Three hotel groups want to rent a robot that takes room-service orders, towels and parcels from the front desk to the guest's door on its own, lifts included. I'm planning on 2,000 a year. Parts plus assembly have to stay under about €2,600 each or the monthly rent doesn't work. Because they rent, downtime is our problem: one technician must be able to swap the battery with hand tools while the robot stands on its wheels. It works indoors among guests, on carpet and polished stone, so it should look friendly and be easy to notice in a dim corridor.

It carries up to 10 kg in a closed compartment of at least 8 litres, locked until the right guest has identified themselves. Nobody should have to stoop, so keep the goods at least 500 mm above the floor. A spilt 330 ml can must stay inside when the robot stands level. Lifts are tight: no more than 600 mm across, also while a guest is taking things out, and no more than 1.1 m tall. Keep it under 60 kg so two people can lift it into a van.

It should travel at 1 m/s, manage ramps of 7 degrees and lift sills of 15 mm, and run ten hours on a full battery. From full speed on a level stone floor it must stop within half a metre when somebody hits the emergency stop, which should be at least 700 mm up. If it dies in front of a lift, staff must be able to push it away even with the main battery flat. It charges itself at the wall dock we already have: two contacts, one above the other, 108 and 128 mm above the floor, 29.2 V at 5 A.

# The design

**What the corridor asks for**

Two demands pull against each other. The goods must be over 500 mm up, and the footprint must stay inside 600 mm. That makes a tall, narrow machine, so everything heavy goes low. I budget 47 kg; a first tally of the pieces comes nearer 51 kg, so I size the drive for 61 kg laden.

A round plan suits a lift, because the robot can turn on the spot without a corner sweeping out. I settle on 520 mm over the bumper and 970 mm tall. From the floor up come a base with wheels, battery and electronics, a slim waist, a head that holds the compartment, and a cap with a 10.1 inch screen.

**Taking goods out without growing wider**

A hinged door loses. The opening is 236 mm wide, and its edges lie about 165 mm behind the centre. A door of that width, open at a right angle, would reach 165 + 236 = 401 mm behind the centre. With 260 mm in front, that makes 661 mm, against the 600 mm allowed. A top lid would take the screen's place. So the door is a curved panel that turns 90 degrees inside the head about the robot's own axis and never leaves the outline.

It faces the rear, and the screen slopes that way too, so the guest stands in one place to identify themselves and reach in. The emergency stop is on the cap's left rear side, 840 mm up.

The door rides on a lower and an upper steel arm. A 35 rpm gearmotor drives the upper one through a 20:60 tooth belt. At 0.7 N m it could give 2.1 N m; the driver limits it to 2. Moving about 1.1 kg of door and arms across a 7 degree slope takes roughly 0.1 N m, and 2 N m at a radius of 0.2 m is only 10 N on a trapped hand. The upper shaft runs in two 608 bearings with centres 12 mm apart, because one alone would let the arm droop. A solenoid bolt drops through the upper arm when the door is shut.

The liner is about 236 × 156 × 280 mm inside, or 10 litres. A sill cemented across its mouth holds back a spill.

**Wheels that keep their grip**

Two driven wheels in the middle and four castors let it turn on the spot. With fixed drive wheels, the first sill would stop it. When the front castors stand on 15 mm, the chassis at the wheels rises 15 × 152/284 = 8 mm and the tyres hang in the air. So each wheel is sprung, with 12 mm of travel each way.

A trailing arm is the obvious suspension, but drive and brake forces would then load or unload the tyre. Instead, an aluminium carrier slides upright on two ground 12 mm rods in long ball bushes. The tyre stands 54 mm outside the rods, so the 168 N under it at full bump makes 9.1 N m. Shared by two bushes, with their ball circuits taken as 30 mm apart, that is about 150 N on each circuit. A tyre that scrubs sideways can double it; a whole bush is rated at 657 N.

At mid-travel the spring gives 85 N. With the wheel unit's own weight, each tyre presses with 127 N, and the castors keep about half the empty weight.

- Ramp: 61 × 9.81 × sin 7° = 73 N, or 3.0 N m a wheel. The motor is rated at 5 N m.
- Stop: at a grip of 0.4 the tyres hold 254 × 0.4 = 102 N. That is 1.7 m/s², so 0.3 m from 1 m/s. Brakes of 5 N m a wheel give 121 N, so the tyres set the limit.

I choose 6.5 inch hub motors with built-in power-off brakes. Geared motors would add gearboxes and couplings to the cost and fill the space between the wheels, where the 150 × 240 × 85 mm battery lies.

Brakes that close without power also lock a dead robot. A small reserve battery of 0.8 Ah feeds only their release, through a button on the cap that staff hold while pushing. Two brakes at 6 W draw 0.5 A from its 24 V, so it lasts about 1.6 hours.

**A frame without press tools, shells with moulds**

At 2,000 a year, press dies for the frame wouldn't pay back. The structure is therefore flat plate, laser cut and tapped: a 6 mm steel chassis, with 3 mm steel decks above it. Turned pillars and sawn 20 × 20 aluminium profile keep the plates apart. The thick chassis is also ballast where I want it.

The skin is different. Vacuum-formed shells need cheaper tools, but each would be trimmed by hand and couldn't carry its own tabs and lips. I accept 21 injection moulds. Most shells are ABS; the front and rear base covers and the bumper, which take the knocks, are PC-ABS. Walls are mostly 3 mm, with draft, and in several pieces the inside corners are rounded. Tabs float on shoulder screws, so no shell is fixed in height twice. A diffusing polycarbonate ring lights the base all round, and stuck-on eyes and a smile make the face.

**Seeing, and the leads that must move**

A laser scanner looks through a slot in the base over 240 degrees. Sonars and a depth camera cover other heights, and two sensors in the waist look 30 degrees down for stairs. The bumper floats 8 mm on rubber and works five switches. It guards only at a crawl; at speed the other sensors have to.

Each motor lead leaves through its axle and has slack beside the carrier. Two trunks climb through grommets and pass behind the face, clear of the door's sweep.

**Building and mending it**

Assembly goes upward: chassis, castors, wheel units, electronics deck, upper deck, light ring, waist, skirt and collar. Then come the shelf, liner, door drive, door, head shells and cap, and last the base covers and bumper. For the battery, two screws free the rear cover, two more free a stop bar, and the pack pulls out by its loop. For the electronics, both base covers come off, the rising cables are unplugged, four screws come out, and everything from the upper deck up lifts off in one piece. Wheels, castors, bumper and bumper switches come out below, so for those the robot is laid down.

**Check against the brief**

- Width and height: met, 520 mm of 600 with the door open or shut, and 970 mm of 1,100. The wider base asked for below this list makes it 590 mm across.
- Mass: 47 to 51 kg on estimate as drawn. The larger pack adds a quarter of its 5.2 kg, and the wider base about 5 kg of steel plate, so it may reach 57 kg of the 60 allowed; to be weighed. The springs must then press the tyres a tenth harder, or the stops get longer. The larger covers, the new suspension and the pack's reserve for ageing come on top; past 2.5 kg, the decks must be lightened.
- Compartment: met, about 10 litres for the 8 asked, locked, floor at about 565 mm at its lowest. 10 kg is met too: 98 × 130 / (215 × 3² / 6) = 40 N/mm² in the shelf's free corner, whose steel yields at 235.
- Spill: met by volume, about half a litre standing level; the cemented joint is to be tested.
- Speed: met, 700 degrees a second on a 165 mm tyre is 1.0 m/s.
- Ten hours: missed in normal use. 512 Wh at an assumed mean of 50 W, pauses included, is 10.2 hours to empty, but the robot goes to its dock at 20%, after 8.2 hours. The pack must grow to 25 Ah: 640 Wh × 0.8 / 50 W = 10.2 hours. That leaves 2% on an assumed draw, which must first be measured on carpet with the softer tyres. Ageing soon eats that 2%, so the pack must be sized for its fade too. A pack a quarter wider, by 38 mm, fits between the wheels only in the wider base.
- Ramp: met for torque and holding. Downhill it slows to 0.5 m/s and stops in about 0.3 m at a grip of 0.4. At 0.3 the tyres hold 76 N against 73 N of slope, so it hardly stops; slippery ramps need matting. The hub motors need softer tyres, proved to grip polished stone at over 0.45, and the robot's map must bar every ramp on which a laden stop hasn't been tested.
- Sill of 15 mm: missed on stone at a grip of 0.4; to be tested with the softer tyres. Laden, I expect it to need a run-up at about 0.5 m/s and a grip of 0.45, or a bevelled sill, if the hotels agree. A narrow strip under the drive wheels exceeds their 12 mm of travel and will rock the robot, so the new suspension needs over 15 mm.
- Stopping on level stone: met at a grip of 0.4, with 0.3 m plus 0.1 m for a delay of 0.1 s. At a grip of 0.3 it comes to 0.5 m, with nothing to spare; to be tested.
- Emergency stop height: met, 840 mm against 700 mm.
- Pushing with a flat battery: met, with the rear switch set to "push", the emergency stop released and the cap's button held.
- Dock: strips at 108 and 128 mm, as asked. They lie 27 mm behind the bumper's edge, so the dock's contacts must reach that far over it, or the strips be packed out; to be tested. The 29.2 V suits the pack's eight cells, and 5 A returns 20 Ah in 4 hours at best.
- Battery swap: met, four screws with the robot standing.
- Lifts and guests: not shown. The link to each lift's control and the check of a guest's identity must be worked out.
- Friendly look, visibility and running on carpet: to be tested.
- Cost: not costed; parts and assembly must be priced against €2,600 before moulds are ordered. Hub motors, flat laser-cut plates, stock profile and moulded shells serve it.

The price of the high compartment is side stability. I estimate that a steady sideways push of 31 to 36 N on the cap lifts one side's castors, so the controller must slow the robot in bends and keep its sideways acceleration under 0.5 m/s². On 61 kg that is 30.5 N, and it acts well below the cap. A guest leaning on the cap could tip it over, so before release it needs a base 35 mm wider all round, 590 mm across, with wheels and castors moved out to match, and a suspension that resists roll. It must then stand a push of a fifth of its weight on the cap from every side, as floor-standing equipment usually must. At the cap's top, 970 mm up, that takes 0.2 × 970 = 194 mm of support, and the rear castors, swung inward, give only 134 − 18 + 35 = 151 mm. So the castors must reach further fore and aft; the head can also come down by 50 mm, since the goods stand 65 mm higher than asked. A harder lean can still tip it, so the cap carries a yellow warning label, 120 × 30 mm, just below the screen where the guest looks.

The model below still has the narrow stance and the harder tyres, with which people could be hurt, and the 20 Ah pack; it mustn't be released with any of them. It also still lacks the suspension that resists roll, the stronger springs and the longer castor base.

design.py (build123d, millimetres) builds the pieces and their assembly, and ends with product, the parts list, where each made piece names the folder of its shop programs. Its other words: bodies: what moves as one, the first standing still; joins: how the copies of a body hold; joints: a tree, each at 0 in the pose drawn; flexible: thin and springy; stops: copies that meet at the end of a range; couples: gears, screws, belts and cables; rolls: how it runs on the floor; springs: their two ends; cables: drawn only; order: each copy with the way it comes from, and how far; show: about six seconds of the product at work; along: threaded on before the wire is fixed; in_place: wound, tied or threaded where it sits; carries: the load of its use; yearly: how many are made in a year; spec: the ratings, loads, sizes and flows of such a product; drives: what moves each axis; tools: tool points with their payload. Part 1 of 4:

FILE: design.py
"""Hotel delivery robot: two sprung hub motors, four castors, and a cargo bin behind a turning door in its head."""

import functools
import math

from build123d import *


# The face looks along -y. An azimuth counts from the face toward +x.

# ---- Skin: four tangent arcs turned about z
WALL, SEAM = 3, 0.5
RING_SEAM = 1.3  # over the base covers: room for the scatter of frame, skirt and covers, and for the covers' gate marks
COVE, RIB_COVE = WALL / 2, WALL / 4  # inside corners of the mouldings
HEAD_GATE_Y, GATE_POCKET_L, GATE_POCKET_W, GATE_SINK = 160.2, 16, 2.2, 0.6  # pockets in the collar take the head shells' gate marks
HEAD_R, HEAD_Z, HEAD_ARC = 204, 680, 340
WAIST_R, WAIST_Z, WAIST_ARC = 162, 503, 130
FLARE, SKIRT_ARC = 24, 950
COLLAR_Z, SKIRT_Z, RING_Z = 460, 277, 252
NECK_BORE, NECK_SPIGOT = 132, 152  # radii of the flanges in the waist
LAP = 2.5  # lip between the head's halves

# ---- Face, bow tie and the lid over the switches
EYE_AZ, EYE_Z, EYE_W, EYE_H = 29, 650, 12, 62
SMILE_Z, SMILE_W, SMILE_RISE, SMILE_T = 572, 76, 8, 4
TRIM_T = 1.2
TIE_Z, TIE_W, TIE_H, KNOT_W = 480, 132, 22, 22
LENS_FLANGE, LENS_T, LENS_PLAY = 3, 1.5, 0.2
LID_Z, LID_D, LID_T, LID_EDGE, NICK_Z, NICK_W, NICK_H = 383, 74, 3, 1.2, 409, 16, 4
LID_HOLE, LID_SPIGOT, LID_BEAD = 66, 6, 0.5

# ---- Cap: heights are measured along its own axis, which leans back
TILT = 15
HAT = Location((0, 17, 792), (-TILT, 0, 0))
BAND_R, BAND_H = 183, 28
VISOR_W, VISOR_H, VISOR_Z, VISOR_LENS_X = 206, 17, 13, -22
VISOR_FLANGE = 2  # ends under the band's cove
CAP_R, CAP_TOP_R, CAP_RIM_R, CAP_Z, CAP_H = 192, 184, 174, 27, 136
LEDGE_R, LEDGE_Z = 145, 120
PANEL_R, PANEL_Z, PANEL_T = 165, 126, 3
LABEL_Y, LABEL_W, LABEL_H, LABEL_T = 100, 120, 30, 0.5  # warns against leaning on the cap; below the screen, as the guest sees it
SCREEN_W, SCREEN_H, SCREEN_Y = 224, 127, 7  # 10.1 inch, 16:9
STOP_AZ, STOP_Z, STOP_HOLE, STOP_LAND, STOP_SINK = 128, 80, 16.3, 22, 0.4  # emergency stop in an IEC 60947-5-1 panel hole
CAP_TAPER = math.atan2(CAP_R - CAP_TOP_R, CAP_H - CAP_Z)
CAP_TURN = Rot(0, 0, STOP_AZ)
HOLD_Z, HOLD_D, HOLD_HEAD, HOLD_HEAD_H, HOLD_BUTTON, HOLD_TRAVEL = 46, 16, 18, 2, 12, 2.5  # the brakes' hold-to-run button
HOLD_THREAD, HOLD_DEEP, HOLD_PANEL, HOLD_NUT_H, HOLD_TAB_L = 15, 26, 2, 3, 7
STOP_SEAT, HOLD_SEAT = (Location((0, (z - CAP_Z) * math.tan(CAP_TAPER) + STOP_SINK - CAP_R, z), (90 - math.degrees(CAP_TAPER), 0, 0)) for z in (STOP_Z, HOLD_Z))

# ---- Base
BASE_R = 237
BEAD = [(BASE_R, 77), (244, 79), (244, 85), (BASE_R, 89)]
FASCIA = [(230, 112), (249, 128), (249, 138), (240, 143), (250, 186), (249, 205)]
FASCIA_X = 219
SLOT_Z, SLOT_H, SLOT_VIEW = 196, 20, 240
SLOT_Y, SLOT_DRAFT = -150, 1  # the slot has its height at this y, and opens toward the front
SONAR_AZ, SONAR_Z, SONAR_D, SONAR_PITCH = (-39, 0, 39), 231, 16, 26
SONAR_PLUG, SONAR_PLUG_W, SONAR_PLUG_L, SONAR_PLUG_H = (-60, -175), 16, 24, 10  # on the slot's roof
WINDOW_X, WINDOW_Z, WINDOW_W, WINDOW_H = 156, 104, 76, 20
ARCH_W, ARCH_Z, ARCH_GAP = 116, 238, 9
BUMPER_R, BUMPER_Z, BUMPER_TOP, BUMPER_GAP = 260, 36, 75, 8  # pushed home, it still leads the fascia
DOCK_Y, DOCK_W, DOCK_H, DOCK_Z = 229, 104, 80, 136  # flat for the charging strips and the rear sensors
STRIP_L, STRIP_W, STRIP_T, STRIP_PITCH, STRIP_ZS = 84, 14, 4, 64, (108, 128)
REAR_SONAR_Z, RECEIVER_Z, RECEIVER_D, DOCK_PLUG, DOCK_PLUG_L = 148, 165, 8, (-40, 152), 22
POCKET_T = 0.8 * WALL  # walls of the recesses
POCKET_D, POCKET_Z, FRONT_POCKET, REAR_POCKET = 11, 206, (165, -88), (95, 208)  # the covers' screws; the front ones lie deep in the scanner's slot
SLEEVE_D, SLEEVE_L = 5, 2.5  # carries the charge through the wall, so that no contact is clamped over plastic
TAB_W, TAB_L, TAB_T, TAB_TIP, TAB_R = 16, 64, 1.8, 7, 224  # tabs that locate the shells
STUD_GRIP, STUD_HOLE = 5, 4.4  # the tabs float in height on shoulder screws, so no plastic is clamped
FORK_LIFT = 1.4  # a wheel cover's fork lies close under the screw's head, which keeps the cover down on the chassis

# ---- Frame: the undersides of its plates
PLATE, CHASSIS_T, EDGE_BREAK = 3, 6, 0.5
PILLAR_D, PILLAR_L, SHORT_PILLAR_L, POST, POST_L, END_TAP = 16, 96, 66, 20, 213, 14
CHASSIS_Z = 70
FLOOR = CHASSIS_Z + CHASSIS_T
DECK_Z = FLOOR + PILLAR_L
UPPER_Z = DECK_Z + PLATE + SHORT_PILLAR_L
MID_Z = UPPER_Z + PLATE + POST_L
NECK_TOP = WAIST_Z + WALL + PLATE  # the neck ring's upper face
SHELF_Z = MID_Z + PLATE + PILLAR_L
TOP_Z = SHELF_Z + PLATE + POST_L
CHASSIS_R, DECK_R, UPPER_R, MID_R, SHELF_R, TOP_R = BASE_R, 226, 232, 160, 168, 186  # the covers stand on the chassis, and the bumper lands on its edge
CLEAR = {3: 3.4, 4: 4.5, 5: 5.5, 6: 6.6, 8: 8.5, 10: 10.5, 12: 12.5}
GROMMET_D, SMALL_GROMMET_D = 20, 10
DRIVER_WAY = 22  # passes a long driver with a shoulder screw in its jaws
LEAD_IN, PLAY, RUBBER_CORNER = 0.5, 0.03, 2
WASHER_T, CLIP_H, MAGNET_T = 0.8, 5.5, 3
RING_LIFT, NECK_LIFT, CAP_LIFT = 30, 40, 90  # standoffs and pillars
LED_R, LED_Z, ANTENNA_R, ANTENNA_AZ = 202.5, 264, 175, (90, 180, 270)

# ---- Wheels and suspension
WHEEL_D, WHEEL_W, TRACK = 165, 45, 370
AXLE_Z, AXLE_D, AXLE_FLATS = WHEEL_D / 2, 16, 14
# Each wheel slides upright on two rods, so that neither driving nor braking changes the load on its tyre.
TRAVEL, PAD_W, PAD_T = 12, 26, 3
ROD_D, ROD_L, ROD_PITCH, ROD_TAP, ROD_WAY = 12, PILLAR_L - CHASSIS_T, 108, 21, 14
BUSH_D, BUSH_L, BUSH_PLAY, BUSH_SHOULDER = 21, 57, 0.02, 2  # LM12LUU in an H7 bore; its two ball circuits take the wheel's overhang
CARRIER_X, CARRIER_W, CARRIER_L, CARRIER_BELLY, CARRIER_STEP = 131, 30, 138, 60, TRAVEL + PAD_T
CARRIER_H = ROD_L - CARRIER_STEP
BRIDGE_Z, BRIDGE_TIE, BRIDGE_RELIEF = FLOOR + ROD_L, -27, (-5, 12.5)
CLAMP_PITCH, AXLE_SLOT, AXLE_SEAT = 34, AXLE_D + 0.1, AXLE_Z + AXLE_FLATS / 2 - FLOOR
SPRING_D, SPRING_WIRE, SPRING_L, SPRING_FREE, SPRING_COILS = 22, 2.2, 63, 88, 9  # 85 N as fitted, 127 N under the tyre: the castors keep half the empty weight
SEAT_D, SEAT_T, SPIGOT_D, SEAT_H, SEAT_CHAMFER = 23, 2, 17, 7, 1
SPRING_Z, WELL_D = BRIDGE_Z - SEAT_T - SPRING_L, SPRING_D + 1.5
BRAKE_D, BRAKE_W, BRAKE_GAP = 70, 14, 1
LEAD_NOTCH_X, LEAD_NOTCH_W = 84, 32  # the motor's lead drops into this notch with the wheel
CASTOR_D, CASTOR_W, CASTOR_TREAD, CASTOR_STEM, TRAIL = 65, 50, 16, 20, 18
BATTERY_W, BATTERY_L, BATTERY_H, BATTERY_PLAY, BATTERY_LIP, THIN = 150, 240, 85, 1, 22, 1.5
FOAM, FOAM_GAP = 3, 2.7
BATTERY_SOCKET, GAUGE_SOCKET, BATTERY_STOP_X, BATTERY_STOP_Y = (-52, 135), (-52, 152), 111, BATTERY_L / 2 + 2
RESERVE_Y, RESERVE_L, RESERVE_W, RESERVE_H, RESERVE_PITCH = -139, 108, 24, 48, 124  # twenty AAA cells
ANGLE_W, ANGLE_H, ANGLE_FOOT, ANGLE_PITCH = 22, POCKET_Z - DECK_Z - PLATE, 20, 12
FLOOR_SENSOR_L, FLOOR_SENSOR_Z = 40, 53
LOOK_DOWN, LOOK_OUT, LOOK_FROM, LOOK_H = 30, 10, (54, -115), 35  # two stair sensors look through the bow tie, 830 ahead of the castors
LOOK_W, LOOK_L, LOOK_T, LOOK_TOP, LOOK_SCREWS = 14, 28, 7, 5, [(0, -10), (0, -19)]

# ---- Bin and door
DOOR_IN, DOOR_T, DOOR_W, DOOR_Z, DOOR_OPEN = 4.5, 2.5, 264, 523, 90
HATCH_W, HATCH_Z, HATCH_H = 236, 645, 154
BIN_W, BIN_H, BIN_Z, BIN_Y, BIN_T, BIN_DRAFT = 236, 156, 645, -110, 2.5, 1
BIN_IN = DOOR_IN + DOOR_T + 2.5
SILL_Z, SILL_FOOT, SILL_FOOT_W = 577, 12, 180  # the sill holds back half a litre
LOWER_ARM_Z, UPPER_ARM_Z, LOWER_ARM_W = 541, 732, 60
LUG_Y, LUG_Z, LUG_PITCH = 151, 529, 36
BEARING_BORE, BEARING_D, BEARING_W = 8, 22, 7  # 608
JOURNAL_D, HOUSING_SEAT = BEARING_BORE - 0.01, BEARING_D - 0.005  # g6 and K7
HOUSING_D, HOUSING_T, HOUSING_BOSS, HOUSING_LIP, HOUSING_EYE, HOUSING_PCD = 48, 4, 28, 2, 19, 38
SHAFT_D, SHAFT_FLAT, SHAFT_FLANGE, SHAFT_FLANGE_T, SHAFT_PCD = 10, 9.5, 29, 3, 20
SHAFT_SHOULDER = TOP_Z - UPPER_ARM_Z
JOURNAL_Z, SHOULDER_D = LOWER_ARM_Z - MID_Z, 11.5
SHOULDER_L, JOURNAL_END, JOURNAL_TAP, SHAFT_PILOT = 6, PILLAR_L - 0.2, 10, 2.5
SPACER_L, SPACER_BORE = PILLAR_L - JOURNAL_Z - BEARING_W, BEARING_BORE + 0.2
SHAFT_STACK, SHAFT_END_PLAY = 2 * BEARING_W + SPACER_L, 0.2  # two spaced bearings keep the shaft upright against the arm's weight and the belt's pull
SHAFT_L, FLAT_Z, FLAT_L = SHAFT_SHOULDER + SHAFT_STACK - 0.5, 9.5, 8
BELT_PITCH, BELT_W, BELT_TEETH, SMALL_TEETH, LARGE_TEETH, BELT_SPAN = 3, 9, 100, 20, 60, 87.9  # HTD 3M
BELT_Z, PULLEY_HUB, PULLEY_FACE, PULLEY_RIM = TOP_Z - 17.5, 7.5, 10.3, 1.2
PULLEY_MID = PULLEY_HUB + PULLEY_RIM + PULLEY_FACE / 2
GEARBOX_OFF, GEARBOX_PCD = 7, 31
BOLT_Y, BOLT_D, BOLT_STROKE, BOLT_TRACK, SOLENOID_L = 110, 6, 5, 16, 34
SWITCH_Y, SWITCH_X, SWITCH_HOLE = 157, 15, 23
STOP_D, STOP_COLLAR, STOP_COLLAR_H, STOP_HEAD, STOP_HEAD_H, STOP_RISE, STOP_TRAVEL = 16, 20, 5, 30, 14, 27, 4
STOP_PANEL, STOP_MAX_PANEL, STOP_NUT, STOP_NUT_H, STOP_DEEP = 2, 3.5, 20, 4, 28
STOP_BLOCK_W, STOP_BLOCK_L, STOP_BLOCKS, STOP_TERM_W, STOP_TERM_T, STOP_TERM_L = 8.8, 17.8, 2, 2.8, 0.5, 6
LAMP_Z, LUG_T = 700, 0.5

# ---- Boards: length, width and the place of their middle
BOARD_T, BOARD_EDGE, BOARD_LIFT = 1.6, 5, 8
POWER_BOARD, SENSOR_BOARD, DOOR_BOARD = (150, 100, -68, 55), (110, 90, 78, 55), (64, 84, 62, -25)
POWER_PLUGS = {"battery": (50, 40), "drive": (50, -40), "dock": (22, 42), "switch": (2, 42), "release": (-14, 42), "stop": (-35, 42), "gauge": (-56, 42), "computer": (-66, 26), "head": (-66, 10),
               "sensors": (-66, -16), "reserve": (-8, -44), "brake 2": (4, -43), "brake 1": (15, -43), "enable": (26, -43)}
SENSOR_PLUGS = {**{f"input {k + 1}": (-35 + 10 * k, -39) for k in range(8)}, "input 9": (-42, -29), "input 10": (42, -29), "front sonars": (-20, -29),
                "bumper 1": (20, 4), "bumper 2": (30, 4), "receiver": (42, 4), "rear sonar": (42, -7),
                "supply": (-48, 14), "computer": (-23, 39), "driver": (-10, 39), "ring": (3, 39), "sound": (15, 39), "speaker 1": (26, 39), "speaker 2": (37, 39)}
DOOR_PLUGS = {"trunk": (-12.5, -36), "lamp": (2, -36), "display": (14, -36), "motor": (-24, -14), "encoder": (-24, 0), "sensor 1": (0, 36), "sensor 2": (-13, 36), "bolt": (13, 36)}


def corners(x, y, at=(0, 0)):
    return [(at[0] + i * x, at[1] + j * y) for j in (-1, 1) for i in (1, -1)]


def pair(x, y):
    return [(x, y), (-x, y)]


def polar(r, *azimuths):
    return [(r * math.sin(math.radians(a)), -r * math.cos(math.radians(a))) for a in azimuths]


def beside(r, azimuth, pitch):
    """Two points a pitch apart, square to the radius at that azimuth."""
    return [tuple(Vector(s * pitch / 2, -r).rotate(Axis.Z, azimuth))[:2] for s in (1, -1)]


def spots(places, points):
    """Where points of a piece lie in plan, for each of its places."""
    return [tuple((place * Pos(*p)).position)[:2] for place in places for p in points]


def board_holes(board):
    return corners(board[0] / 2 - BOARD_EDGE, board[1] / 2 - BOARD_EDGE, board[2:])


# ---- Where things stand on the plates
SIDES = (1, -1)
CASTORS = pair(105, -150) + pair(125, 134)  # as wide as they can swivel inside the bumper; their trail brings the front ones in and the rear ones out
BASE_PILLARS = pair(50, -165) + pair(165, 135)
DECK_PILLARS = pair(130, -75) + pair(125, 160)
NECK_PILLARS = pair(64, -88) + [(105, 38), (55, 97), (-97, -55)]  # clear of the door's lower arm and the depth camera's plug
BODY_POSTS = corners(85, 85)
HEAD_POSTS = pair(55, BIN_Y - POST / 2) + [(138, 20)]
ROD_HOLES = [(0, s * ROD_PITCH / 2) for s in SIDES]
RODS = [(s * CARRIER_X, y) for s in SIDES for _, y in ROD_HOLES]
CLAMP_SCREWS, CLAMP_TAP = [(0, s * CLAMP_PITCH / 2) for s in SIDES], 17
SPRINGS, BRIDGE_SCREWS = pair(CARRIER_X, 0), pair(CARRIER_X, BRIDGE_TIE)
RESERVE_SCREWS = pair(RESERVE_PITCH / 2, RESERVE_Y)
STRAP_X, STRAP_YS = 89, (-50, 100)
STRAP_SCREWS = [p for y in STRAP_YS for p in pair(STRAP_X, y)]
TRAY_SCREWS, BATTERY_STOP_SCREWS = pair(84, -85), pair(BATTERY_STOP_X, FLOOR + ANGLE_H)
ANGLE_HOLES = pair(ANGLE_PITCH / 2, -ANGLE_FOOT)
STOP_ANGLES = [Pos(x, BATTERY_STOP_Y, FLOOR) for x, _ in BATTERY_STOP_SCREWS]
COVER_ANGLES = [Location((x, y, DECK_Z + PLATE), 0 if y > 0 else 180) * Pos(0, -POCKET_T, 0) for x, y in pair(*FRONT_POCKET) + pair(*REAR_POCKET)]
COVER_TABS = [(x, -math.sqrt(TAB_R**2 - x**2)) for x in (200, 88, -88, -200)]
COVER_STUDS = [(x, s * y) for s in SIDES for x, y in COVER_TABS]
MOUNT_R, MOUNT_AZ, MOUNT, MOUNT_H, MOUNT_STUD = 212, (62, 118, -118, -62), 15, 20, 10
FEELER_R, FEELER_T, FEELER_HOLES = 216, 10.3, [(-11.1, -5.15), (11.1, 5.15)]  # V3 microswitch
FEELER_AZ = ((-50, 180), (-13.5, 0), (50, 0), (166.5, 180), (-166.5, 0))  # with the side that lies up; a push from any side meets a roller within 45 degrees
FEELERS = [Rot(0, 0, a) * Location((0, -FEELER_R, CHASSIS_Z - FEELER_T / 2), (0, flip, 0)) for a, flip in FEELER_AZ]
LEVER_PIVOT, LEVER_L, LEVER_SWING = (-11.5, -8.2), 69, 7
FEELER_WAYS = [(-161, -108), (-20, -193), (161, -108), *pair(86, 180)]
FEELER_SCREWS = spots(FEELERS, FEELER_HOLES)
RANGER_R, RANGER_AZ, RANGER_PITCH = 217, (41, -41), 24
RANGER_SCREWS = [p for a in RANGER_AZ for p in beside(RANGER_R, a, RANGER_PITCH)]
FLOOR_EYES, LOOK_HOLES = [*pair(108, 193), (0, -183)], pair(6, 11)
LOOKOUTS = [Location((x, y, MID_Z + PLATE), math.copysign(LOOK_OUT, x)) for x, y in pair(*LOOK_FROM)]
SPEAKERS, SPEAKER_CUT, SPEAKER_PITCH = pair(172, 78), 48, 42
SPEAKER_SCREWS = [p for at in SPEAKERS for p in corners(SPEAKER_PITCH / 2, SPEAKER_PITCH / 2, at)]
LIDAR_Y, LIDAR_W, LIDAR_PITCH = -195, 56, 44
LIDAR_SCREWS = corners(LIDAR_PITCH / 2, LIDAR_PITCH / 2, (0, LIDAR_Y))
DRIVER_Y, COMPUTER_Y, CASE_L, CASE_HOLES, SOCKET_PITCH = -70, 160, 130, (71, 30), 26
CASE_SCREWS = [p for y in (DRIVER_Y, COMPUTER_Y) for p in corners(*CASE_HOLES, (0, y))]
DECK_GROMMETS = pair(91, STRAP_YS[0]) + pair(95, -115) + pair(-108, 122)
UPPER_GROMMETS = [*pair(88, 115), (0, 0)]
MID_GROMMETS = pair(25, -55)
TRUNKS = pair(25, -138)
WHEEL_COVER_TABS, WHEEL_COVER_FORKS = corners(223, 24), pair(223, 0)
TAPPED_FROM_ABOVE = {3: RANGER_SCREWS + COVER_STUDS + WHEEL_COVER_FORKS + spots(STOP_ANGLES, ANGLE_HOLES), 4: STRAP_SCREWS + TRAY_SCREWS + RESERVE_SCREWS}  # in the chassis, by size
RING_SCREWS = polar(211, 45, 135, -135, -45)
NECK_SCREWS = polar(140, 60, 120, -120, -60)
CAMERA_Y, CAMERA_W, CAMERA_SCREWS, CAMERA_PITCH, CAMERA_SOCKET = -118, 90, pair(18, -98), 45, 37
LENS_XS, LENS_D = (-38, 0, 38), 11
SWITCH_SCREWS = pair(12, 122) + pair(36, 122)
POST_KEYS = [(x, y - 8.5) for x, y in HEAD_POSTS[:2]]  # a screw's head stands in a slot, and keeps the post square
FACE_TABS, NAPE_TABS = pair(165, -45) + [(0, -153)], pair(174, 25)
FOOT_TABS = pair(139, 50)  # on the neck ring, under the door's sweep; they keep the rear shell's lip from being drawn out
DOOR_TABS = pair(90, 156)
BIN_SCREWS = corners(HEAD_POSTS[0][0], 45, (0, BIN_Z))
DOOR_STOPS = [((LOWER_ARM_W + MOUNT) / 2, 120), (-120, -(LOWER_ARM_W + MOUNT) / 2)]
DOOR_SENSORS = polar(90, 134.5, 225.5 + DOOR_OPEN)  # each meets an edge of the upper arm 2 degrees before the door's stop
HOUSING_SCREWS, SHAFT_SCREWS = polar(HOUSING_PCD / 2, 0, 120, 240), polar(SHAFT_PCD / 2, 0, 120, 240)
GEARBOX_HOLES = [(x, y - GEARBOX_OFF) for x, y in polar(GEARBOX_PCD / 2, 0, 120, 240)]
GEARBOX_SCREWS = [(x, -BELT_SPAN - y) for x, y in GEARBOX_HOLES]
CAP_SCREWS, CAP_WEB_X, CAP_FEET = corners(140, 60), 124, corners(108, 45, (0, 20)) + pair(108, 20)
MAGNETS = corners(130, 30, (0, SCREEN_Y))
DISPLAY_SCREWS = corners(108, 62, (0, SCREEN_Y))
FACE_CAMERA_Y, FACE_CAMERA_HOLES, TRAY_T = -162, pair(12, 0), 2
VISOR_SCREWS = [(VISOR_LENS_X + x, FACE_CAMERA_Y) for x, _ in FACE_CAMERA_HOLES]
STRIP_SCREWS, STRIP_TERMINALS = ([(s * STRIP_PITCH / 2, z) for z in STRIP_ZS] for s in SIDES)

UP, DOWN = (Align.CENTER, Align.CENTER, Align.MIN), (Align.CENTER, Align.CENTER, Align.MAX)
FAR = 300


# ---- Shapes that several pieces share
def skin_arcs():
    """Each arc of the skin from the bottom up: centre (r, z), radius (negative where hollow) and the sine of its slope at its upper end."""
    c, s = math.cos(math.radians(FLARE)), math.sin(math.radians(FLARE))
    across, rise = HEAD_ARC - HEAD_R + WAIST_R, HEAD_Z - WAIST_Z
    chin = (across**2 + rise**2 - HEAD_ARC**2) / (2 * (HEAD_ARC - across))
    both = WAIST_ARC + SKIRT_ARC
    return [(WAIST_R + WAIST_ARC - both * c, WAIST_Z - both * s, SKIRT_ARC, s), (WAIST_R + WAIST_ARC, WAIST_Z, -WAIST_ARC, 0),
            (WAIST_R + chin, WAIST_Z, -chin, -rise / (HEAD_ARC + chin)), (HEAD_R - HEAD_ARC, HEAD_Z, HEAD_ARC, 1)]


def skin_r(z, inset=0):
    for r0, z0, radius, sine in skin_arcs():
        if z <= z0 + (radius - inset) * sine:
            return r0 + math.copysign(math.sqrt((radius - inset) ** 2 - (z - z0) ** 2), radius)


def skin_line(low, high, inset=0):
    """Draws the skin between two heights into the open line, and gives its ends."""
    turns = [z0 + (radius - inset) * sine for _, z0, radius, sine in skin_arcs()]
    stations = [low, *[z for z in turns if low < z < high], high]
    for a, b in zip(stations, stations[1:]):
        ThreePointArc(*[(skin_r(z, inset), z) for z in (a, (a + b) / 2, b)])
    return (skin_r(low, inset), low), (skin_r(high, inset), high)


@functools.cache
def figure(low, high, inset=0):
    """The solid inside the skin."""
    with BuildPart() as solid:
        with BuildSketch(Plane.XZ):
            with BuildLine():
                foot, top = skin_line(low, high, inset)
                Polyline(top, (0, high), (0, low), foot)
            make_face()
        revolve(axis=Axis.Z)
    return solid.part


def half_section(points, rounds=None):
    """A half section on XZ; rounds gives the radius at some of its corners, by their number."""
    with BuildSketch(Plane.XZ) as sketch:
        Polygon(*points, align=None)
        for k, radius in (rounds or {}).items():
            fillet(sketch.vertices().sort_by_distance((*points[k], 0))[0], radius)
    return sketch.sketch


def round_corners(sketch, radius, *points):
    """Rounds the corners at these points of the open sketch."""
    fillet([sketch.vertices().sort_by_distance((*p, 0))[0] for p in points], radius)


def creases(part, low, high, hollow=True):
    """The sharp edges of the open part between two heights: those in a hollow, or those that stand out."""
    solid, normals = part.solid(), {}
    for face in solid.faces():
        for edge in face.edges().filter_by(lambda e: low < (e @ 0.5).Z < high):
            normals.setdefault(edge, []).append(face.normal_at(edge @ 0.5))
    return [edge for edge, n in normals.items() if n[0].get_angle(n[-1]) > 40 and solid.is_inside(edge @ 0.5 + (n[0] - n[-1]) * 0.1) == hollow]


def prism(sketch, length):
    with BuildPart() as solid:
        extrude(sketch, amount=length)
    return solid.part


def folded(line, t, plane):
    """The section of a sheet along its middle line, bent at an inner radius of one thickness."""
    points = [Vector(*p) for p in line]
    normals = [(b - a).normalized().rotate(Axis.Z, 90) for a, b in zip(points, points[1:])]
    mitres = [normals[0], *[(m + n) / (1 + m.dot(n)) for m, n in zip(normals, normals[1:])], normals[-1]]
    left, right = ([p + m * s * t / 2 for p, m in zip(points, mitres)] for s in SIDES)
    with BuildSketch(plane) as sketch:
        Polygon(*right, *left[::-1], align=None)
        for k, (m, n) in enumerate(zip(normals, normals[1:]), 1):
            inner, outer = (left, right) if m.cross(n).Z > 0 else (right, left)
            fillet(sketch.vertices().sort_by_distance(inner[k])[0], t)
            fillet(sketch.vertices().sort_by_distance(outer[k])[0], 2 * t)
    return sketch.sketch


def holes(d, points):
    """Round holes in the open sketch."""
    with Locations(*points):
        Circle(d / 2, mode=Mode.SUBTRACT)


def bores(d, points, plane=Plane.XY, reach=FAR):
    """Round holes through the open part, square to a plane."""
    with BuildSketch(plane) as rounds:
        with Locations(*points):
            Circle(d / 2)
    extrude(rounds.sketch, amount=reach, both=True, mode=Mode.SUBTRACT)


def tabs(studs, z, within, forked=False):
    """Drafted tabs over a plate; each runs along y from its shoulder screw out to the wall. Those that aren't forked are drilled."""
    r = STUD_HOLE / 2
    with BuildPart(mode=Mode.PRIVATE) as tab:
        for y, width, t in ((-TAB_TIP, TAB_W, TAB_T), (TAB_L, TAB_W + 2, TAB_T + 1.4)):
            with BuildSketch(Plane.XZ.offset(-y)):
                Rectangle(width, t)
        loft(ruled=True)
        if forked:
            with BuildSketch():
                Circle(r)
                Polygon((-r - 1, -TAB_TIP - 1), (r + 1, -TAB_TIP - 1), (r, 0), (-r, 0), align=None)
            extrude(amount=WALL, both=True, mode=Mode.SUBTRACT)
    with BuildPart() as row:
        with Locations(*[Location((x, y, z + STUD_GRIP / 2), 0 if y > 0 else 180) for x, y in studs]):
            add(tab.part)
        add(within, mode=Mode.INTERSECT)
    return row.part


def patch(sketch, outer, inner, length=FAR):
    """What lies between two curved solids, behind an outline."""
    with BuildPart() as piece:
        extrude(sketch, amount=length)
        add(outer, mode=Mode.INTERSECT)
        add(inner, mode=Mode.SUBTRACT)
    return piece.part


def front_view(x, z, w, h, r, grow=0):
    """A rounded rectangle as seen from the front."""
    with BuildSketch(Plane.XZ) as outline:
        with Locations((x, z)):
            RectangleRounded(w + 2 * grow, h + 2 * grow, r + grow)
    return outline.sketch


def tapered_box(z, w, h, r, y0, y1, draft, grow=0):
    """A rounded box along y that widens from y0 to y1."""
    spread = (y1 - y0) * math.tan(math.radians(draft))
    with BuildPart() as box:
        loft([Pos(0, y, 0) * front_view(0, z, w, h, r, g) for y, g in ((y0, grow), (y1, grow + spread))], ruled=True)
    return box.part


# ---- Base covers
def moulding(line, inset):
    """A solid turned from a line of (r, z) with blended corners, or the room that lies inset within it."""
    low, high = line[0][1], line[-1][1]
    with BuildPart() as solid:
        with BuildSketch(Plane.XZ) as outline:
            Polygon((-10, low), *line, (-10, high), align=None)
            if inset:
                offset(amount=-inset, kind=Kind.INTERSECTION)
            else:
                fillet([v for v in outline.vertices() if low < v.Y < high], 2.5)
            split(bisect_by=Plane.YZ)
        revolve(axis=Axis.Z)
    return solid.part


@functools.cache
def drum(inset=0):
    return moulding([(BASE_R, 0), *BEAD, (BASE_R, RING_Z + 60)], inset)


def scanner_slot(grow=0):
    """The fan of free air before the scanner; it opens toward the front."""
    apex, back = LIDAR_Y + 2 + grow * 1.15, math.tan(math.radians(SLOT_VIEW / 2 - 90))
    with BuildPart() as slot:
        with BuildSketch():
            Polygon((0, apex), (-FAR, apex + FAR * back), (-FAR, -FAR), (FAR, -FAR), (FAR, apex + FAR * back), align=None)
        extrude(amount=FAR)
        with BuildSketch(Plane.YZ):
            low, high = SLOT_Z - grow, SLOT_Z + SLOT_H + grow
            flare = [(y, (SLOT_Y - y) * math.tan(math.radians(SLOT_DRAFT))) for y in (-BUMPER_R, -10)]
            Polygon(*[(y, low - more) for y, more in flare], *[(y, high + more) for y, more in flare[::-1]], align=None)
        extrude(amount=FAR, both=True, mode=Mode.INTERSECT)
        fillet([slot.edges().sort_by_distance((x, y, z))[0] for x, y in pair(FAR / 2, apex + FAR / 2 * back) for z in (low, high)], COVE + grow / 2)
    return slot.part


def pockets(x, y, inset):
    """Two recesses for a cover's screws, with their floors at y."""
    way, grow = math.copysign(1, y), inset * POCKET_T / WALL
    r = POCKET_D / 2 + grow
    return [Solid.make_cone(r, r + 0.6, 20, Plane((s * x, y - way * grow, POCKET_Z), z_dir=(0, way, 0))) for s in SIDES]


@functools.cache
def front_body(inset=0):
    with BuildPart() as body:
        with BuildSketch():
            x = FASCIA_X - inset
            Polygon((-x + 6, -270), (x - 6, -270), (x + 4, -20), (-x - 4, -20), align=None)
        extrude(amount=FAR)
        add(moulding(FASCIA, inset), mode=Mode.INTERSECT)
        add(drum(inset))
        add(scanner_slot(inset), mode=Mode.SUBTRACT)
        add(pockets(*FRONT_POCKET, inset), mode=Mode.SUBTRACT)
        if inset in (0, WALL):  # the wall's inside corners, on both of its faces
            fillet(creases(body, WINDOW_Z, RING_Z, hollow=not inset), COVE)
    return body.part


@functools.cache
def rear_body(inset=0):
    with BuildPart() as body:
        add(drum(inset))
        add(tapered_box(DOCK_Z, DOCK_W, DOCK_H, 8, DOCK_Y - inset * POCKET_T / WALL, 250, 3, inset), mode=Mode.SUBTRACT)
        add(pockets(*REAR_POCKET, inset), mode=Mode.SUBTRACT)
    return body.part


def arch(grow=0):
    with BuildSketch(Plane.YZ) as outline:
        SlotOverall(2 * (ARCH_Z + grow), ARCH_W + 2 * grow, rotation=90)
    return outline.sketch


def base_half(body, side):
    with BuildPart() as half:
        add(body())
        add(body(WALL), mode=Mode.SUBTRACT)
        with Locations((0, side * (FAR + SEAM) / 2, FLOOR)):
            Box(2 * FAR, FAR, RING_Z - RING_SEAM - FLOOR, align=UP, mode=Mode.INTERSECT)
        extrude(arch(), amount=FAR, both=True, mode=Mode.SUBTRACT)
        for z in (FLOOR, UPPER_Z + PLATE):
            add(tabs([(x, -side * y) for x, y in COVER_TABS], z, barrel(BASE_R - 1), forked=True))
    return half.part


def corner_outline(x, grow=0):
    return front_view(x, WINDOW_Z, WINDOW_W, WINDOW_H, 5, grow)


def scanner_way():
    """The scanner's way in through the slot's floor and back"""
    r = LIDAR_W / 2 + 2
    with BuildPart() as way:
        with BuildSketch(Plane.XY.offset(SLOT_Z - 10)):
            with Locations((0, LIDAR_Y)):
                Circle(r)
                Polygon((-r, 0), (r, 0), (r + 4, 60), (-r - 4, 60), align=None)
        extrude(amount=SLOT_H + 10)
    return way.part


def front_blank():
    with BuildPart() as cover:
        add(base_half(front_body, -1))
        add(scanner_way(), mode=Mode.SUBTRACT)
        for s in SIDES:
            extrude(corner_outline(s * WINDOW_X), amount=FAR, mode=Mode.SUBTRACT)
        bores(CLEAR[5], pair(FRONT_POCKET[0], POCKET_Z), Plane.XZ)
    return cover.part


def make_front_cover():
    with BuildPart() as cover:
        add(front_blank())
        for azimuth in SONAR_AZ:
            bores(SONAR_D, pair(SONAR_PITCH / 2, SONAR_Z), Plane.XZ.rotated((0, 0, azimuth)).offset(BASE_R), 10)
    return cover.part


def make_rear_cover():
    with BuildPart() as cover:
        add(base_half(rear_body, 1))
        with BuildSketch(Plane.XZ):  # sensors, screws and vents
            with Locations(*pair(SONAR_PITCH / 2, REAR_SONAR_Z)):
                Circle(SONAR_D / 2)
            with Locations((0, RECEIVER_Z)):
                Circle(RECEIVER_D / 2 + 0.1)
            with Locations(*pair(REAR_POCKET[0], POCKET_Z)):
                Circle(CLEAR[5] / 2)
            with Locations(*STRIP_SCREWS):
                Circle(CLEAR[3] / 2)
            with Locations(*STRIP_TERMINALS):
                Circle(SLEEVE_D / 2 + 0.2)
            with Locations(*pair(100, DOCK_Z)):
                with GridLocations(10, 1, 6, 1):
                    SlotOverall(50, 4, rotation=90)
        extrude(amount=-FAR, mode=Mode.SUBTRACT)
    return cover.part


def barrel(r):
    return Solid.make_cylinder(r, FAR).rotate(Axis.Z, 90)


def make_corner_window():
    with BuildPart() as window:
        with Locations((WINDOW_X, 0, 0)):
            add(tapered_box(WINDOW_Z, WINDOW_W, WINDOW_H, 5, -206, -126, 0.6, -1))
        add(barrel(BASE_R - 1.2) - barrel(BASE_R - WALL - 1), mode=Mode.INTERSECT)
        add(patch(corner_outline(WINDOW_X, LENS_FLANGE), barrel(BASE_R - WALL), barrel(BASE_R - WALL - LENS_T)))
    return window.part


def wheel_cover_body(inset=0):
    with BuildPart() as body:
        loft([Pos(x, 0, 0) * arch(g - ARCH_GAP - inset) for x, g in ((220, 2), (240, -1))], ruled=True)
        add(barrel(BASE_R - inset), mode=Mode.INTERSECT)
        add(barrel(BASE_R - WALL - SEAM - inset))
    return body.part


def wheel_cover_blank():
    with BuildPart() as cover:
        add(patch(arch(2), wheel_cover_body(), wheel_cover_body(DOOR_T)))
        split(bisect_by=Plane.XY.offset(FLOOR))
        for studs, z, forked in ((WHEEL_COVER_FORKS, FLOOR + FORK_LIFT, True), (WHEEL_COVER_TABS, DECK_Z + PLATE, False)):
            add(tabs([(-y, x) for x, y in studs if x > 0], z, barrel(BASE_R - 2), forked).rotate(Axis.Z, -90))
    return cover.part


def make_wheel_cover():
    with BuildPart() as cover:
        add(wheel_cover_blank())
        bores(STUD_HOLE, WHEEL_COVER_TABS)
    return cover.part


def make_bumper():
    inner, t, lug = BASE_R + BUMPER_GAP, WALL, CHASSIS_Z - MOUNT_H
    roof = BUMPER_TOP - t
    with BuildPart() as bumper:
        revolve(half_section([(BUMPER_R, BUMPER_Z), (BUMPER_R - 1, BUMPER_TOP), (inner + 0.4, BUMPER_TOP), (inner, lug - WALL), (inner + t, lug - WALL),
                         (inner + t + 0.4, roof - 0.6), (inner + t + 1, roof), (BUMPER_R - t - 2.8, roof), (BUMPER_R - t - 1, roof - 1.8), (BUMPER_R - t, BUMPER_Z)], {1: 5.5, 2: 2}), Axis.Z)
        with BuildSketch(Plane.XY.offset(lug - WALL)):  # lugs for the rubber mounts
            with Locations(*[Location(p, a) for p, a in zip(polar(MOUNT_R, *MOUNT_AZ), MOUNT_AZ)]):
                Circle(10)
                Polygon((-32, MOUNT_R - inner - t), (32, MOUNT_R - inner - t), (9, 1), (-9, 1), align=None)
            Circle(inner + 1, mode=Mode.INTERSECT)
            holes(CLEAR[4], polar(MOUNT_R, *MOUNT_AZ))
        extrude(amount=WALL)
    return bumper.part


# ---- Light ring, skirt and collar
def make_light_ring():
    spigot, bore = skin_r(SKIRT_Z + 4, WALL) - 0.3, LED_R - 2.5
    with BuildPart() as ring:
        with BuildSketch(Plane.XZ) as outline:
            with BuildLine():
                foot, top = skin_line(RING_Z, SKIRT_Z)
                heel, corner = skin_line(RING_Z, SKIRT_Z - WALL, WALL)
                Line(foot, heel)
                Polyline(top, (spigot + 0.9, SKIRT_Z), (spigot, SKIRT_Z + 4), (spigot - 1.3, SKIRT_Z + 4), (spigot - 1.5, SKIRT_Z), (bore, SKIRT_Z), (bore, SKIRT_Z - WALL),
                         (bore + 0.3, LED_Z), (LED_R - 0.3, LED_Z), (LED_R, SKIRT_Z - WALL), corner)  # an inner wall carries the LED strip
            make_face()
            round_corners(outline, COVE, corner)
            round_corners(outline, RIB_COVE, (LED_R, SKIRT_Z - WALL), (spigot - 1.5, SKIRT_Z))
            round_corners(outline, COVE + RIB_COVE, (bore, SKIRT_Z))
        revolve(axis=Axis.Z)
        bores(CLEAR[3], RING_SCREWS)
    return ring.part


def lid_hole():
    return Solid.make_cylinder(LID_HOLE / 2, FAR, Plane((0, 0, LID_Z), z_dir=(0, 1, 0)))


def lid_layer(d, outer, inner):
    """A round piece of the skirt's skin, between two insets."""
    with BuildSketch(Plane.XZ) as outline:
        with Locations((0, LID_Z)):
            Circle(d / 2)
    return patch(outline.sketch, figure(SKIRT_Z, COLLAR_Z, outer), figure(SKIRT_Z, COLLAR_Z, inner), -FAR)


def make_skirt():
    spigot = skin_r(COLLAR_Z + WALL, WALL) - 0.3
    with BuildPart() as skirt:
        with BuildSketch(Plane.XZ):
            with BuildLine():
                foot, top = skin_line(SKIRT_Z, COLLAR_Z)
                heel, corner = skin_line(SKIRT_Z, COLLAR_Z - WALL, WALL)
                Line(foot, heel)
                Polyline(top, (spigot + 1, COLLAR_Z), (spigot, COLLAR_Z + WALL), (NECK_BORE, COLLAR_Z + WALL), (NECK_BORE, COLLAR_Z),
                         (MID_R + 2, COLLAR_Z), (MID_R + 3, COLLAR_Z - WALL), corner)
            make_face()
        revolve(axis=Axis.Z)
        bores(CLEAR[4], NECK_SCREWS, Plane.XY.offset(COLLAR_Z))
        add(lid_hole(), mode=Mode.SUBTRACT)
    return skirt.part


def make_switch_lid():
    """A soft plug with a nick to pull it by."""
    with BuildPart() as lid:
        add(lid_layer(LID_D, -LID_T, 0))
        fillet(lid.faces().sort_by(SortBy.AREA)[-2:].sort_by(Axis.Y)[-1].edges(), LID_EDGE)
        add(lid_layer(LID_HOLE - 0.2, -1, LID_SPIGOT - 1))
        add(lid_layer(LID_HOLE + 2 * LID_BEAD, WALL + 0.1, LID_SPIGOT))  # a bead snaps behind the skirt's wall
        add(lid_layer(LID_HOLE - 4, -0.3, LID_SPIGOT + 1), mode=Mode.SUBTRACT)
        extrude(front_view(0, NICK_Z, NICK_W, NICK_H, 1.5), amount=-FAR, mode=Mode.SUBTRACT)
    return lid.part


def tie_outline(grow=0):
    with BuildSketch(Plane.XZ) as outline:
        with Locations((0, TIE_Z)):
            for turn in (90, -90):
                with Locations(((TIE_W + KNOT_W + 10) / 4 * turn / 90, 0)):
                    Trapezoid(TIE_H + 2 * grow, (TIE_W - KNOT_W) / 2 - 5 + 2 * grow, 87, rotation=turn)
            Rectangle(KNOT_W + 2 * grow, TIE_H + 2 * grow)
        fillet(outline.vertices(), 5 + grow)
    return outline.sketch


def make_collar():
    with BuildPart() as collar:
        with BuildSketch(Plane.XZ) as outline:
            with BuildLine():
                foot, top = skin_line(COLLAR_Z + SEAM, WAIST_Z)
                heel, corner = skin_line(COLLAR_Z + SEAM, WAIST_Z - WALL, WALL)
                Line(foot, heel)
                Polyline(top, (NECK_SPIGOT, WAIST_Z), (NECK_SPIGOT - 0.2, WAIST_Z + WALL), (NECK_BORE, WAIST_Z + WALL), (NECK_BORE, WAIST_Z),
                         (NECK_SPIGOT - WALL - 0.2, WAIST_Z), (NECK_SPIGOT - WALL, WAIST_Z - WALL), corner)
            make_face()
            round_corners(outline, COVE, corner, (NECK_SPIGOT - WALL, WAIST_Z), (NECK_SPIGOT - WALL, WAIST_Z - WALL))
            round_corners(outline, RIB_COVE, (NECK_SPIGOT, WAIST_Z))  # clear of the head's lip
        revolve(axis=Axis.Z)
        bores(CLEAR[4], NECK_SCREWS + FOOT_TABS, Plane.XY.offset(WAIST_Z))
        extrude(tie_outline(), amount=FAR, mode=Mode.SUBTRACT)
        with BuildSketch(Plane.XY.offset(WAIST_Z)):
            with Locations(*polar(HEAD_GATE_Y, 0, 180)):
                SlotOverall(GATE_POCKET_L, GATE_POCKET_W)
        extrude(amount=-GATE_SINK, mode=Mode.SUBTRACT)
    return collar.part


def make_bow_tie():
    neck = functools.partial(figure, COLLAR_Z, WAIST_Z)
    with BuildPart() as tie:
        add(patch(front_view(0, TIE_Z, TIE_W, TIE_H, 5, LENS_FLANGE), neck(WALL), neck(WALL + LENS_T)))
        add(patch(tie_outline(-LENS_PLAY), neck(0.5), neck(WALL + 1)))
        with Locations(*[Location((x, -150, TIE_Z), (90, 0, 0)) for x in LENS_XS]):  # openings for the depth camera
            Cone(LENS_D / 2, LENS_D / 2 + 2, 20, align=UP, mode=Mode.SUBTRACT)
    return tie.part


# ---- Head
def head_half(side):
    with BuildPart() as half:
        with BuildSketch(Plane.XZ):
            with BuildLine():
                foot, top = skin_line(WAIST_Z + 0.2, 860)
                heel, corner = skin_line(WAIST_Z + WALL - 0.1, 860, WALL)
                Line(top, corner)
                Polyline(foot, (NECK_SPIGOT + 0.5, WAIST_Z + 0.4), (NECK_SPIGOT + 0.5, WAIST_Z + WALL - 0.4), heel)  # lip under the neck ring
            make_face()
        revolve(axis=Axis.Z)
        split(bisect_by=Plane(HAT), keep=Keep.BOTTOM)
        split(bisect_by=Plane.XZ.offset(-SEAM / 2 if side > 0 else -LAP), keep=Keep.BOTTOM if side > 0 else Keep.TOP)
        with BuildSketch(Plane.XZ, mode=Mode.PRIVATE) as seam:
            with Locations((0, HEAD_Z)):
                Rectangle(2 * FAR, 2 * FAR)
        if side > 0:
            add(prism(seam.sketch, -LAP - SEAM) & figure(WAIST_Z, 870, WALL / 2 - 0.1), mode=Mode.SUBTRACT)
        else:
            add(prism(Pos(0, -SEAM / 2, 0) * seam.sketch, -10) - figure(WAIST_Z, 870, WALL / 2 + 0.1), mode=Mode.SUBTRACT)
        add(tabs(NAPE_TABS if side > 0 else FACE_TABS, TOP_Z + PLATE, figure(HEAD_Z, 860, WALL - 0.5)))
        split(bisect_by=Plane(HAT), keep=Keep.BOTTOM)
    return half.part


def make_face_shell():
    with BuildPart() as shell:
        add(head_half(-1))
        bores(STUD_HOLE, FACE_TABS, Plane.XY.offset(TOP_Z + PLATE), STUD_GRIP)
    return shell.part


def rear_shell_blank():
    with BuildPart() as shell:
        add(head_half(1))
        add(tabs(FOOT_TABS, NECK_TOP, figure(WAIST_Z, HEAD_Z, WALL - 0.5)))
        add(tapered_box(HATCH_Z, HATCH_W - 2, HATCH_H - 2, 24, 120, 220, 1), mode=Mode.SUBTRACT)  # hatch
    return shell.part


def make_rear_shell():
    with BuildPart() as shell:
        add(rear_shell_blank())
        bores(STUD_HOLE, NAPE_TABS, Plane.XY.offset(TOP_Z + PLATE), STUD_GRIP)
        bores(STUD_HOLE, FOOT_TABS, Plane.XY.offset(NECK_TOP), STUD_GRIP)
    return shell.part


def trim(outline):
    with BuildPart() as piece:
        add(patch(outline, figure(540, 720, -TRIM_T), figure(540, 720)))
    return piece.part


def make_eye():
    with BuildSketch(Plane.XZ) as outline:
        with Locations((0, EYE_Z)):
            RectangleRounded(EYE_W, EYE_H, EYE_W / 2 - 1)
    return trim(outline.sketch)


def make_smile():
    with BuildSketch(Plane.XZ) as outline:
        with BuildLine(mode=Mode.PRIVATE):
            curve = ThreePointArc((-SMILE_W / 2, SMILE_Z + SMILE_RISE), (0, SMILE_Z), (SMILE_W / 2, SMILE_Z + SMILE_RISE))
        SlotArc(curve, SMILE_T)
    return trim(outline.sketch)


def door_body(inset=0):
    with BuildPart() as body:
        add(figure(WAIST_Z - 20, 790, DOOR_IN + inset))
        add(tapered_box(LUG_Z - 23, LOWER_ARM_W, 60, 4, LUG_Y + DOOR_T - inset, 200, 3, inset), mode=Mode.SUBTRACT)  # land for the lower arm
    return body.part


def door_outline():
    top = UPPER_ARM_Z + PLATE + STUD_GRIP
    return half_section([(-70, DOOR_Z), (70, DOOR_Z), (DOOR_W / 2, 566), (DOOR_W / 2, top), (-DOOR_W / 2, top), (-DOOR_W / 2, 566)], dict.fromkeys(range(6), 10))


def door_blank():
    with BuildPart() as door:
        add(patch(door_outline(), door_body(), door_body(DOOR_T), -FAR))
        fillet(creases(door, DOOR_Z, SILL_Z), DOOR_T / 2)  # round the land
        add(tabs(DOOR_TABS, UPPER_ARM_Z + PLATE, figure(HEAD_Z, 790, DOOR_IN + 2)))
        bores(CLEAR[3], pair(LUG_PITCH / 2, LUG_Z), Plane.XZ)
    return door.part


def make_door():
    with BuildPart() as door:
        add(door_blank())
        bores(STUD_HOLE, DOOR_TABS, Plane.XY.offset(UPPER_ARM_Z + PLATE), STUD_GRIP)
    return door.part


def bin_body(inset=0):
    with BuildPart() as body:
        add(tapered_box(BIN_Z, BIN_W, BIN_H, 22, BIN_Y + inset, 260, BIN_DRAFT, -inset))
        fillet(body.faces().sort_by(Axis.Y)[0].edges(), 8 + BIN_T - inset)
    return body.part


def bin_room(inset=0):
    """What the door leaves free for the liner."""
    return figure(WAIST_Z, 790, BIN_IN + inset)


def bin_floor(y):
    return BIN_Z - BIN_H / 2 + BIN_T - (y - BIN_Y - BIN_T) * math.tan(math.radians(BIN_DRAFT))


def make_liner():
    with BuildPart() as liner:
        add(bin_body())
        with BuildSketch(Plane.XY.offset(SHELF_Z + PLATE)):  # runners that stand on the shelf
            with Locations(*pair(25, 0), *pair(80, 0)):
                Polygon((-0.5, 40), (0.5, 40), (2, 200), (-2, 200), align=None)
        extrude(amount=12)
        add(bin_body(BIN_T), mode=Mode.SUBTRACT)
        add(bin_room(), mode=Mode.INTERSECT)
        bores(CLEAR[4], BIN_SCREWS, Plane.XZ)
        bores(CLEAR[12], [(0, LAMP_Z)], Plane.XZ)
    return liner.part

def make_bin_sill():
    """Cemented across the liner's mouth, it keeps goods and spilt drink in the bin"""
    near, far, x = 130, 180, SILL_FOOT_W / 2
    with BuildPart() as sill:
        with BuildSketch(Plane.YZ):
            Polygon((near, SHELF_Z), (far, SHELF_Z), (far, bin_floor(far) + 2.8), (near, bin_floor(near) + 1.3), align=None)
        extrude(amount=FAR, both=True)
        with BuildSketch(Plane.XY.offset(SHELF_Z)):
            Polygon((2 - x, near), (x - 2, near), (x, far), (-x, far), align=None)
        extrude(amount=FAR, both=True, mode=Mode.INTERSECT)
        add(bin_room(SILL_FOOT), mode=Mode.SUBTRACT)
        add(Solid.make_box(BIN_W, FAR, SILL_Z, Plane((-BIN_W / 2, 0, 0))) - bin_room(BIN_T))
        add(bin_room(), mode=Mode.INTERSECT)
        add(bin_body(BIN_T), mode=Mode.INTERSECT)
        fillet(creases(sill, SHELF_Z, SILL_Z), BIN_T / 2)
    return sill.part


# ---- Cap, about its own axis
def band_body(inset=0):
    return Solid.make_cone(BAND_R + 1 - inset, BAND_R - 2 - inset, 150, Plane.XY.offset(-50))


def visor_outline(grow=0):
    return front_view(0, VISOR_Z, VISOR_W, VISOR_H, 2, grow)


def make_band():
    with BuildPart() as band:
        with Locations((0, 0, SEAM)):
            Cylinder(FAR, BAND_H - SEAM, align=UP)
        add(band_body(), mode=Mode.INTERSECT)
        add(band_body(WALL) & Solid.make_cylinder(FAR, BAND_H - WALL), mode=Mode.SUBTRACT)
        fillet(creases(band, SEAM, BAND_H), COVE)
        with BuildSketch() as opening:
            Circle(168)
            with Locations((0, 20)):
                Rectangle(2 * CAP_WEB_X, 340, mode=Mode.INTERSECT)
            fillet(opening.vertices().filter_by(lambda v: abs(v.X) > 1), 10)
        extrude(amount=BAND_H, mode=Mode.SUBTRACT)
        bores(CLEAR[5], CAP_SCREWS)
        bores(CLEAR[3], VISOR_SCREWS)
        extrude(visor_outline(), amount=FAR, mode=Mode.SUBTRACT)
    return band.part


def visor_lens():
    """The opening for the face camera."""
    return Solid.make_cone(LENS_D / 2, LENS_D / 2 + 1, 20, Plane((VISOR_LENS_X, 12 - BAND_R, VISOR_Z), z_dir=(0, -1, 0)))


def make_visor():
    with BuildPart() as visor:
        add(patch(visor_outline(VISOR_FLANGE), band_body(WALL), band_body(WALL + LENS_T)))
        add(tapered_box(VISOR_Z, VISOR_W, VISOR_H, 2, -BAND_R, -146, 0.6, -0.55) & band_body(0.5) - band_body(WALL + 1))
        add(visor_lens(), mode=Mode.SUBTRACT)
    return visor.part


def button_hole(seat):
    """A button's hole, with a flat land for its collar"""
    with BuildPart() as hole:
        with Locations(Location(seat.position, (90, 0, 0)) * Pos(0, 0, -WALL - 2)):
            Cylinder(STOP_LAND / 2, FAR, align=UP)
            split(bisect_by=Plane(seat))
            Cylinder(STOP_HOLE / 2, FAR, align=UP)
    return hole.part


def make_cap():
    ledge, roof = LEDGE_Z + WALL, CAP_H - WALL
    with BuildPart() as cap:
        revolve(half_section([(CAP_R, CAP_Z), (CAP_TOP_R, CAP_H), (CAP_RIM_R + 0.3, CAP_H), (CAP_RIM_R, ledge), (LEDGE_R, ledge), (LEDGE_R, LEDGE_Z), (CAP_RIM_R + 2.6, LEDGE_Z),
                         (CAP_RIM_R + WALL, roof), (CAP_TOP_R - 2.8, roof), (CAP_R - WALL, CAP_Z)], {1: 5, 2: 3.5, 3: COVE, 6: 4, 7: COVE, 8: COVE}), Axis.Z)
        with Locations(HOLD_SEAT * Pos(0, -STOP_LAND / 2, -WALL)):  # a flat for the buttons' nuts
            Box(STOP_LAND + 8, roof - HOLD_Z + STOP_LAND / 2, 1, align=(Align.CENTER, Align.MIN, Align.MIN))
        add([button_hole(STOP_SEAT), button_hole(HOLD_SEAT)], mode=Mode.SUBTRACT)
        bores(CLEAR[5], CAP_SCREWS, Plane(CAP_TURN.inverse()))
    return cap.part


def make_bezel():
    low, rim, seat = LEDGE_Z + WALL, CAP_RIM_R - 0.2, PANEL_R + 1
    with BuildPart() as bezel:
        revolve(half_section([(seat - 8, low), (seat + 2, low), (seat + 2.3, low + 4.5), (rim, CAP_H - 3), (rim, CAP_H - 1), (rim - 2, CAP_H - 1),
                         (seat + 0.1, PANEL_Z + PANEL_T), (seat, PANEL_Z), (seat - 8, PANEL_Z)], {5: 1.5}), Axis.Z)
    return bezel.part


def make_top_panel():
    with BuildPart() as panel:
        with BuildSketch():
            Circle(PANEL_R)
            with Locations((0, SCREEN_Y)):
                RectangleRounded(SCREEN_W + 1, SCREEN_H + 1, 1.5, mode=Mode.SUBTRACT)
        extrude(amount=PANEL_T)
    return panel.part


# ---- Plates of the frame; a hole of a thread's size is tapped
def chassis_blank():
    with BuildPart() as plate:
        with BuildSketch():
            Circle(CHASSIS_R)
            with Locations(*pair(TRACK / 2 + 0.5, 0)):
                RectangleRounded(WHEEL_W + 6, WHEEL_D + 9, 11, mode=Mode.SUBTRACT)
            with Locations(*pair(CARRIER_X + 13, 0)):
                RectangleRounded(2 * CARRIER_W, BRAKE_D + 6, 3, mode=Mode.SUBTRACT)
            with Locations(*pair((LEAD_NOTCH_X + CARRIER_X) / 2, 0)):
                RectangleRounded(CARRIER_X - LEAD_NOTCH_X, LEAD_NOTCH_W, 10, mode=Mode.SUBTRACT)
            holes(CLEAR[12], FLOOR_EYES)
            holes(CLEAR[10], CASTORS)
            holes(SMALL_GROMMET_D, FEELER_WAYS)
            holes(CLEAR[6], BASE_PILLARS + RODS)
            holes(4, TAPPED_FROM_ABOVE[4] + polar(MOUNT_R, *MOUNT_AZ))
            holes(3, TAPPED_FROM_ABOVE[3] + FEELER_SCREWS)
        extrude(amount=CHASSIS_T)
    return plate.part


def make_chassis():
    """The edges that a hand meets are broken: the rim, the wheel wells, and the holes that stay open underneath."""
    with BuildPart() as plate:
        add(chassis_blank())
        under, *_, top = plate.faces().sort_by(Axis.Z)
        outlines = [edge for face in (under, top) for wire in face.wires() if wire.length > WHEEL_D for edge in wire.edges()]
        mouths = [under.edges().sort_by_distance((*p, 0))[0] for points in TAPPED_FROM_ABOVE.values() for p in points]
        chamfer(outlines + mouths, EDGE_BREAK)
    return plate.part


def make_scanner_deck():
    with BuildPart() as plate:
        with BuildSketch():
            Circle(DECK_R)
            RectangleRounded(2 * DECK_R + 6, 66, 3)  # ears for the wheel covers
            with Locations(*pair(TRACK / 2, 0)):
                RectangleRounded(WHEEL_W + 6, 80, 6, mode=Mode.SUBTRACT)
            holes(GROMMET_D, DECK_GROMMETS)
            holes(CLEAR[12], RODS + SPRINGS)  # for the screws' heads on the spring bridges
            holes(CLEAR[6], BASE_PILLARS + DECK_PILLARS)
            holes(CLEAR[5], BRIDGE_SCREWS)
            holes(CLEAR[3], LIDAR_SCREWS)
            holes(SPEAKER_CUT, SPEAKERS)
            holes(3, WHEEL_COVER_TABS + spots(COVER_ANGLES, ANGLE_HOLES) + CASE_SCREWS + SPEAKER_SCREWS + board_holes(POWER_BOARD) + board_holes(SENSOR_BOARD))
        extrude(amount=PLATE)
    return plate.part


def make_upper_deck():
    with BuildPart() as plate:
        with BuildSketch():
            Circle(UPPER_R)
            holes(80, pair(160, 30) + [(0, COMPUTER_Y), (0, DRIVER_Y)])  # air rises through these
            holes(GROMMET_D, UPPER_GROMMETS)
            holes(CLEAR[6], DECK_PILLARS + BODY_POSTS)
            holes(3, COVER_STUDS + RING_SCREWS)
        extrude(amount=PLATE)
    return plate.part


def make_waist_plate():
    with BuildPart() as plate:
        with BuildSketch():
            Circle(MID_R)
            holes(60, pair(80, -15) + [(-15, 65)])
            holes(GROMMET_D, MID_GROMMETS)
            holes(CLEAR[6], BODY_POSTS + NECK_PILLARS + [(0, 0)])
            holes(CLEAR[3], SWITCH_SCREWS)
            holes(4, NECK_SCREWS)  # screws stand in these as studs
            holes(3, CAMERA_SCREWS + spots(LOOKOUTS, LOOK_HOLES))
        extrude(amount=PLATE)
    return plate.part


def make_neck_ring():
    with BuildPart() as ring:
        with BuildSketch():
            Circle(WAIST_R - WALL - 1)
            Circle(NECK_BORE + 2.5, mode=Mode.SUBTRACT)  # clear of the collar's gate marks
            holes(CLEAR[4], NECK_SCREWS)
            holes(3, FOOT_TABS)
        extrude(amount=PLATE)
    return ring.part


def make_shelf():
    with BuildPart() as plate:
        with BuildSketch():
            Circle(SHELF_R)
            holes(GROMMET_D, TRUNKS)
            holes(DRIVER_WAY, FOOT_TABS)
            holes(CLEAR[6], NECK_PILLARS + HEAD_POSTS)
            holes(CLEAR[4], DOOR_STOPS + [(0, 0)])
            holes(3, POST_KEYS)
        extrude(amount=PLATE)
    return plate.part


def make_top_plate():
    with BuildPart() as plate:
        with BuildSketch() as outline:
            Circle(TOP_R)
            Polygon((-FAR, -FAR), (FAR, -FAR), (FAR, 80), (75, 80), (25, BOLT_Y + 18), (-25, BOLT_Y + 18), (-75, 80), (-FAR, 80), align=None, mode=Mode.INTERSECT)
            fillet(outline.vertices().filter_by(lambda v: v.Y > 1), 15)
            holes(GROMMET_D, TRUNKS)
            holes(HOUSING_EYE, [(0, 0)])
            holes(DRIVER_WAY, FOOT_TABS)
            holes(CLEAR[12], [(0, BOLT_Y)])
            holes(CLEAR[8], DOOR_SENSORS)
            holes(CLEAR[6], HEAD_POSTS)
            holes(3, FACE_TABS + NAPE_TABS + CAP_FEET + HOUSING_SCREWS + board_holes(DOOR_BOARD))
            with Locations((0, -BELT_SPAN)):  # slots, to tighten the belt
                SlotCenterToCenter(2, CLEAR[12], rotation=90, mode=Mode.SUBTRACT)
            with Locations(*GEARBOX_SCREWS):
                SlotCenterToCenter(2, CLEAR[3], rotation=90, mode=Mode.SUBTRACT)
        extrude(amount=PLATE)
    return plate.part


def make_display_tray():
    with BuildPart() as tray:
        with BuildSketch():
            with Locations((0, SCREEN_Y)):
                RectangleRounded(298, 152, 10)
                RectangleRounded(190, 110, 6, mode=Mode.SUBTRACT)
            holes(CLEAR[5], CAP_SCREWS)
            holes(CLEAR[3], DISPLAY_SCREWS)
        extrude(amount=TRAY_T)
    return tray.part
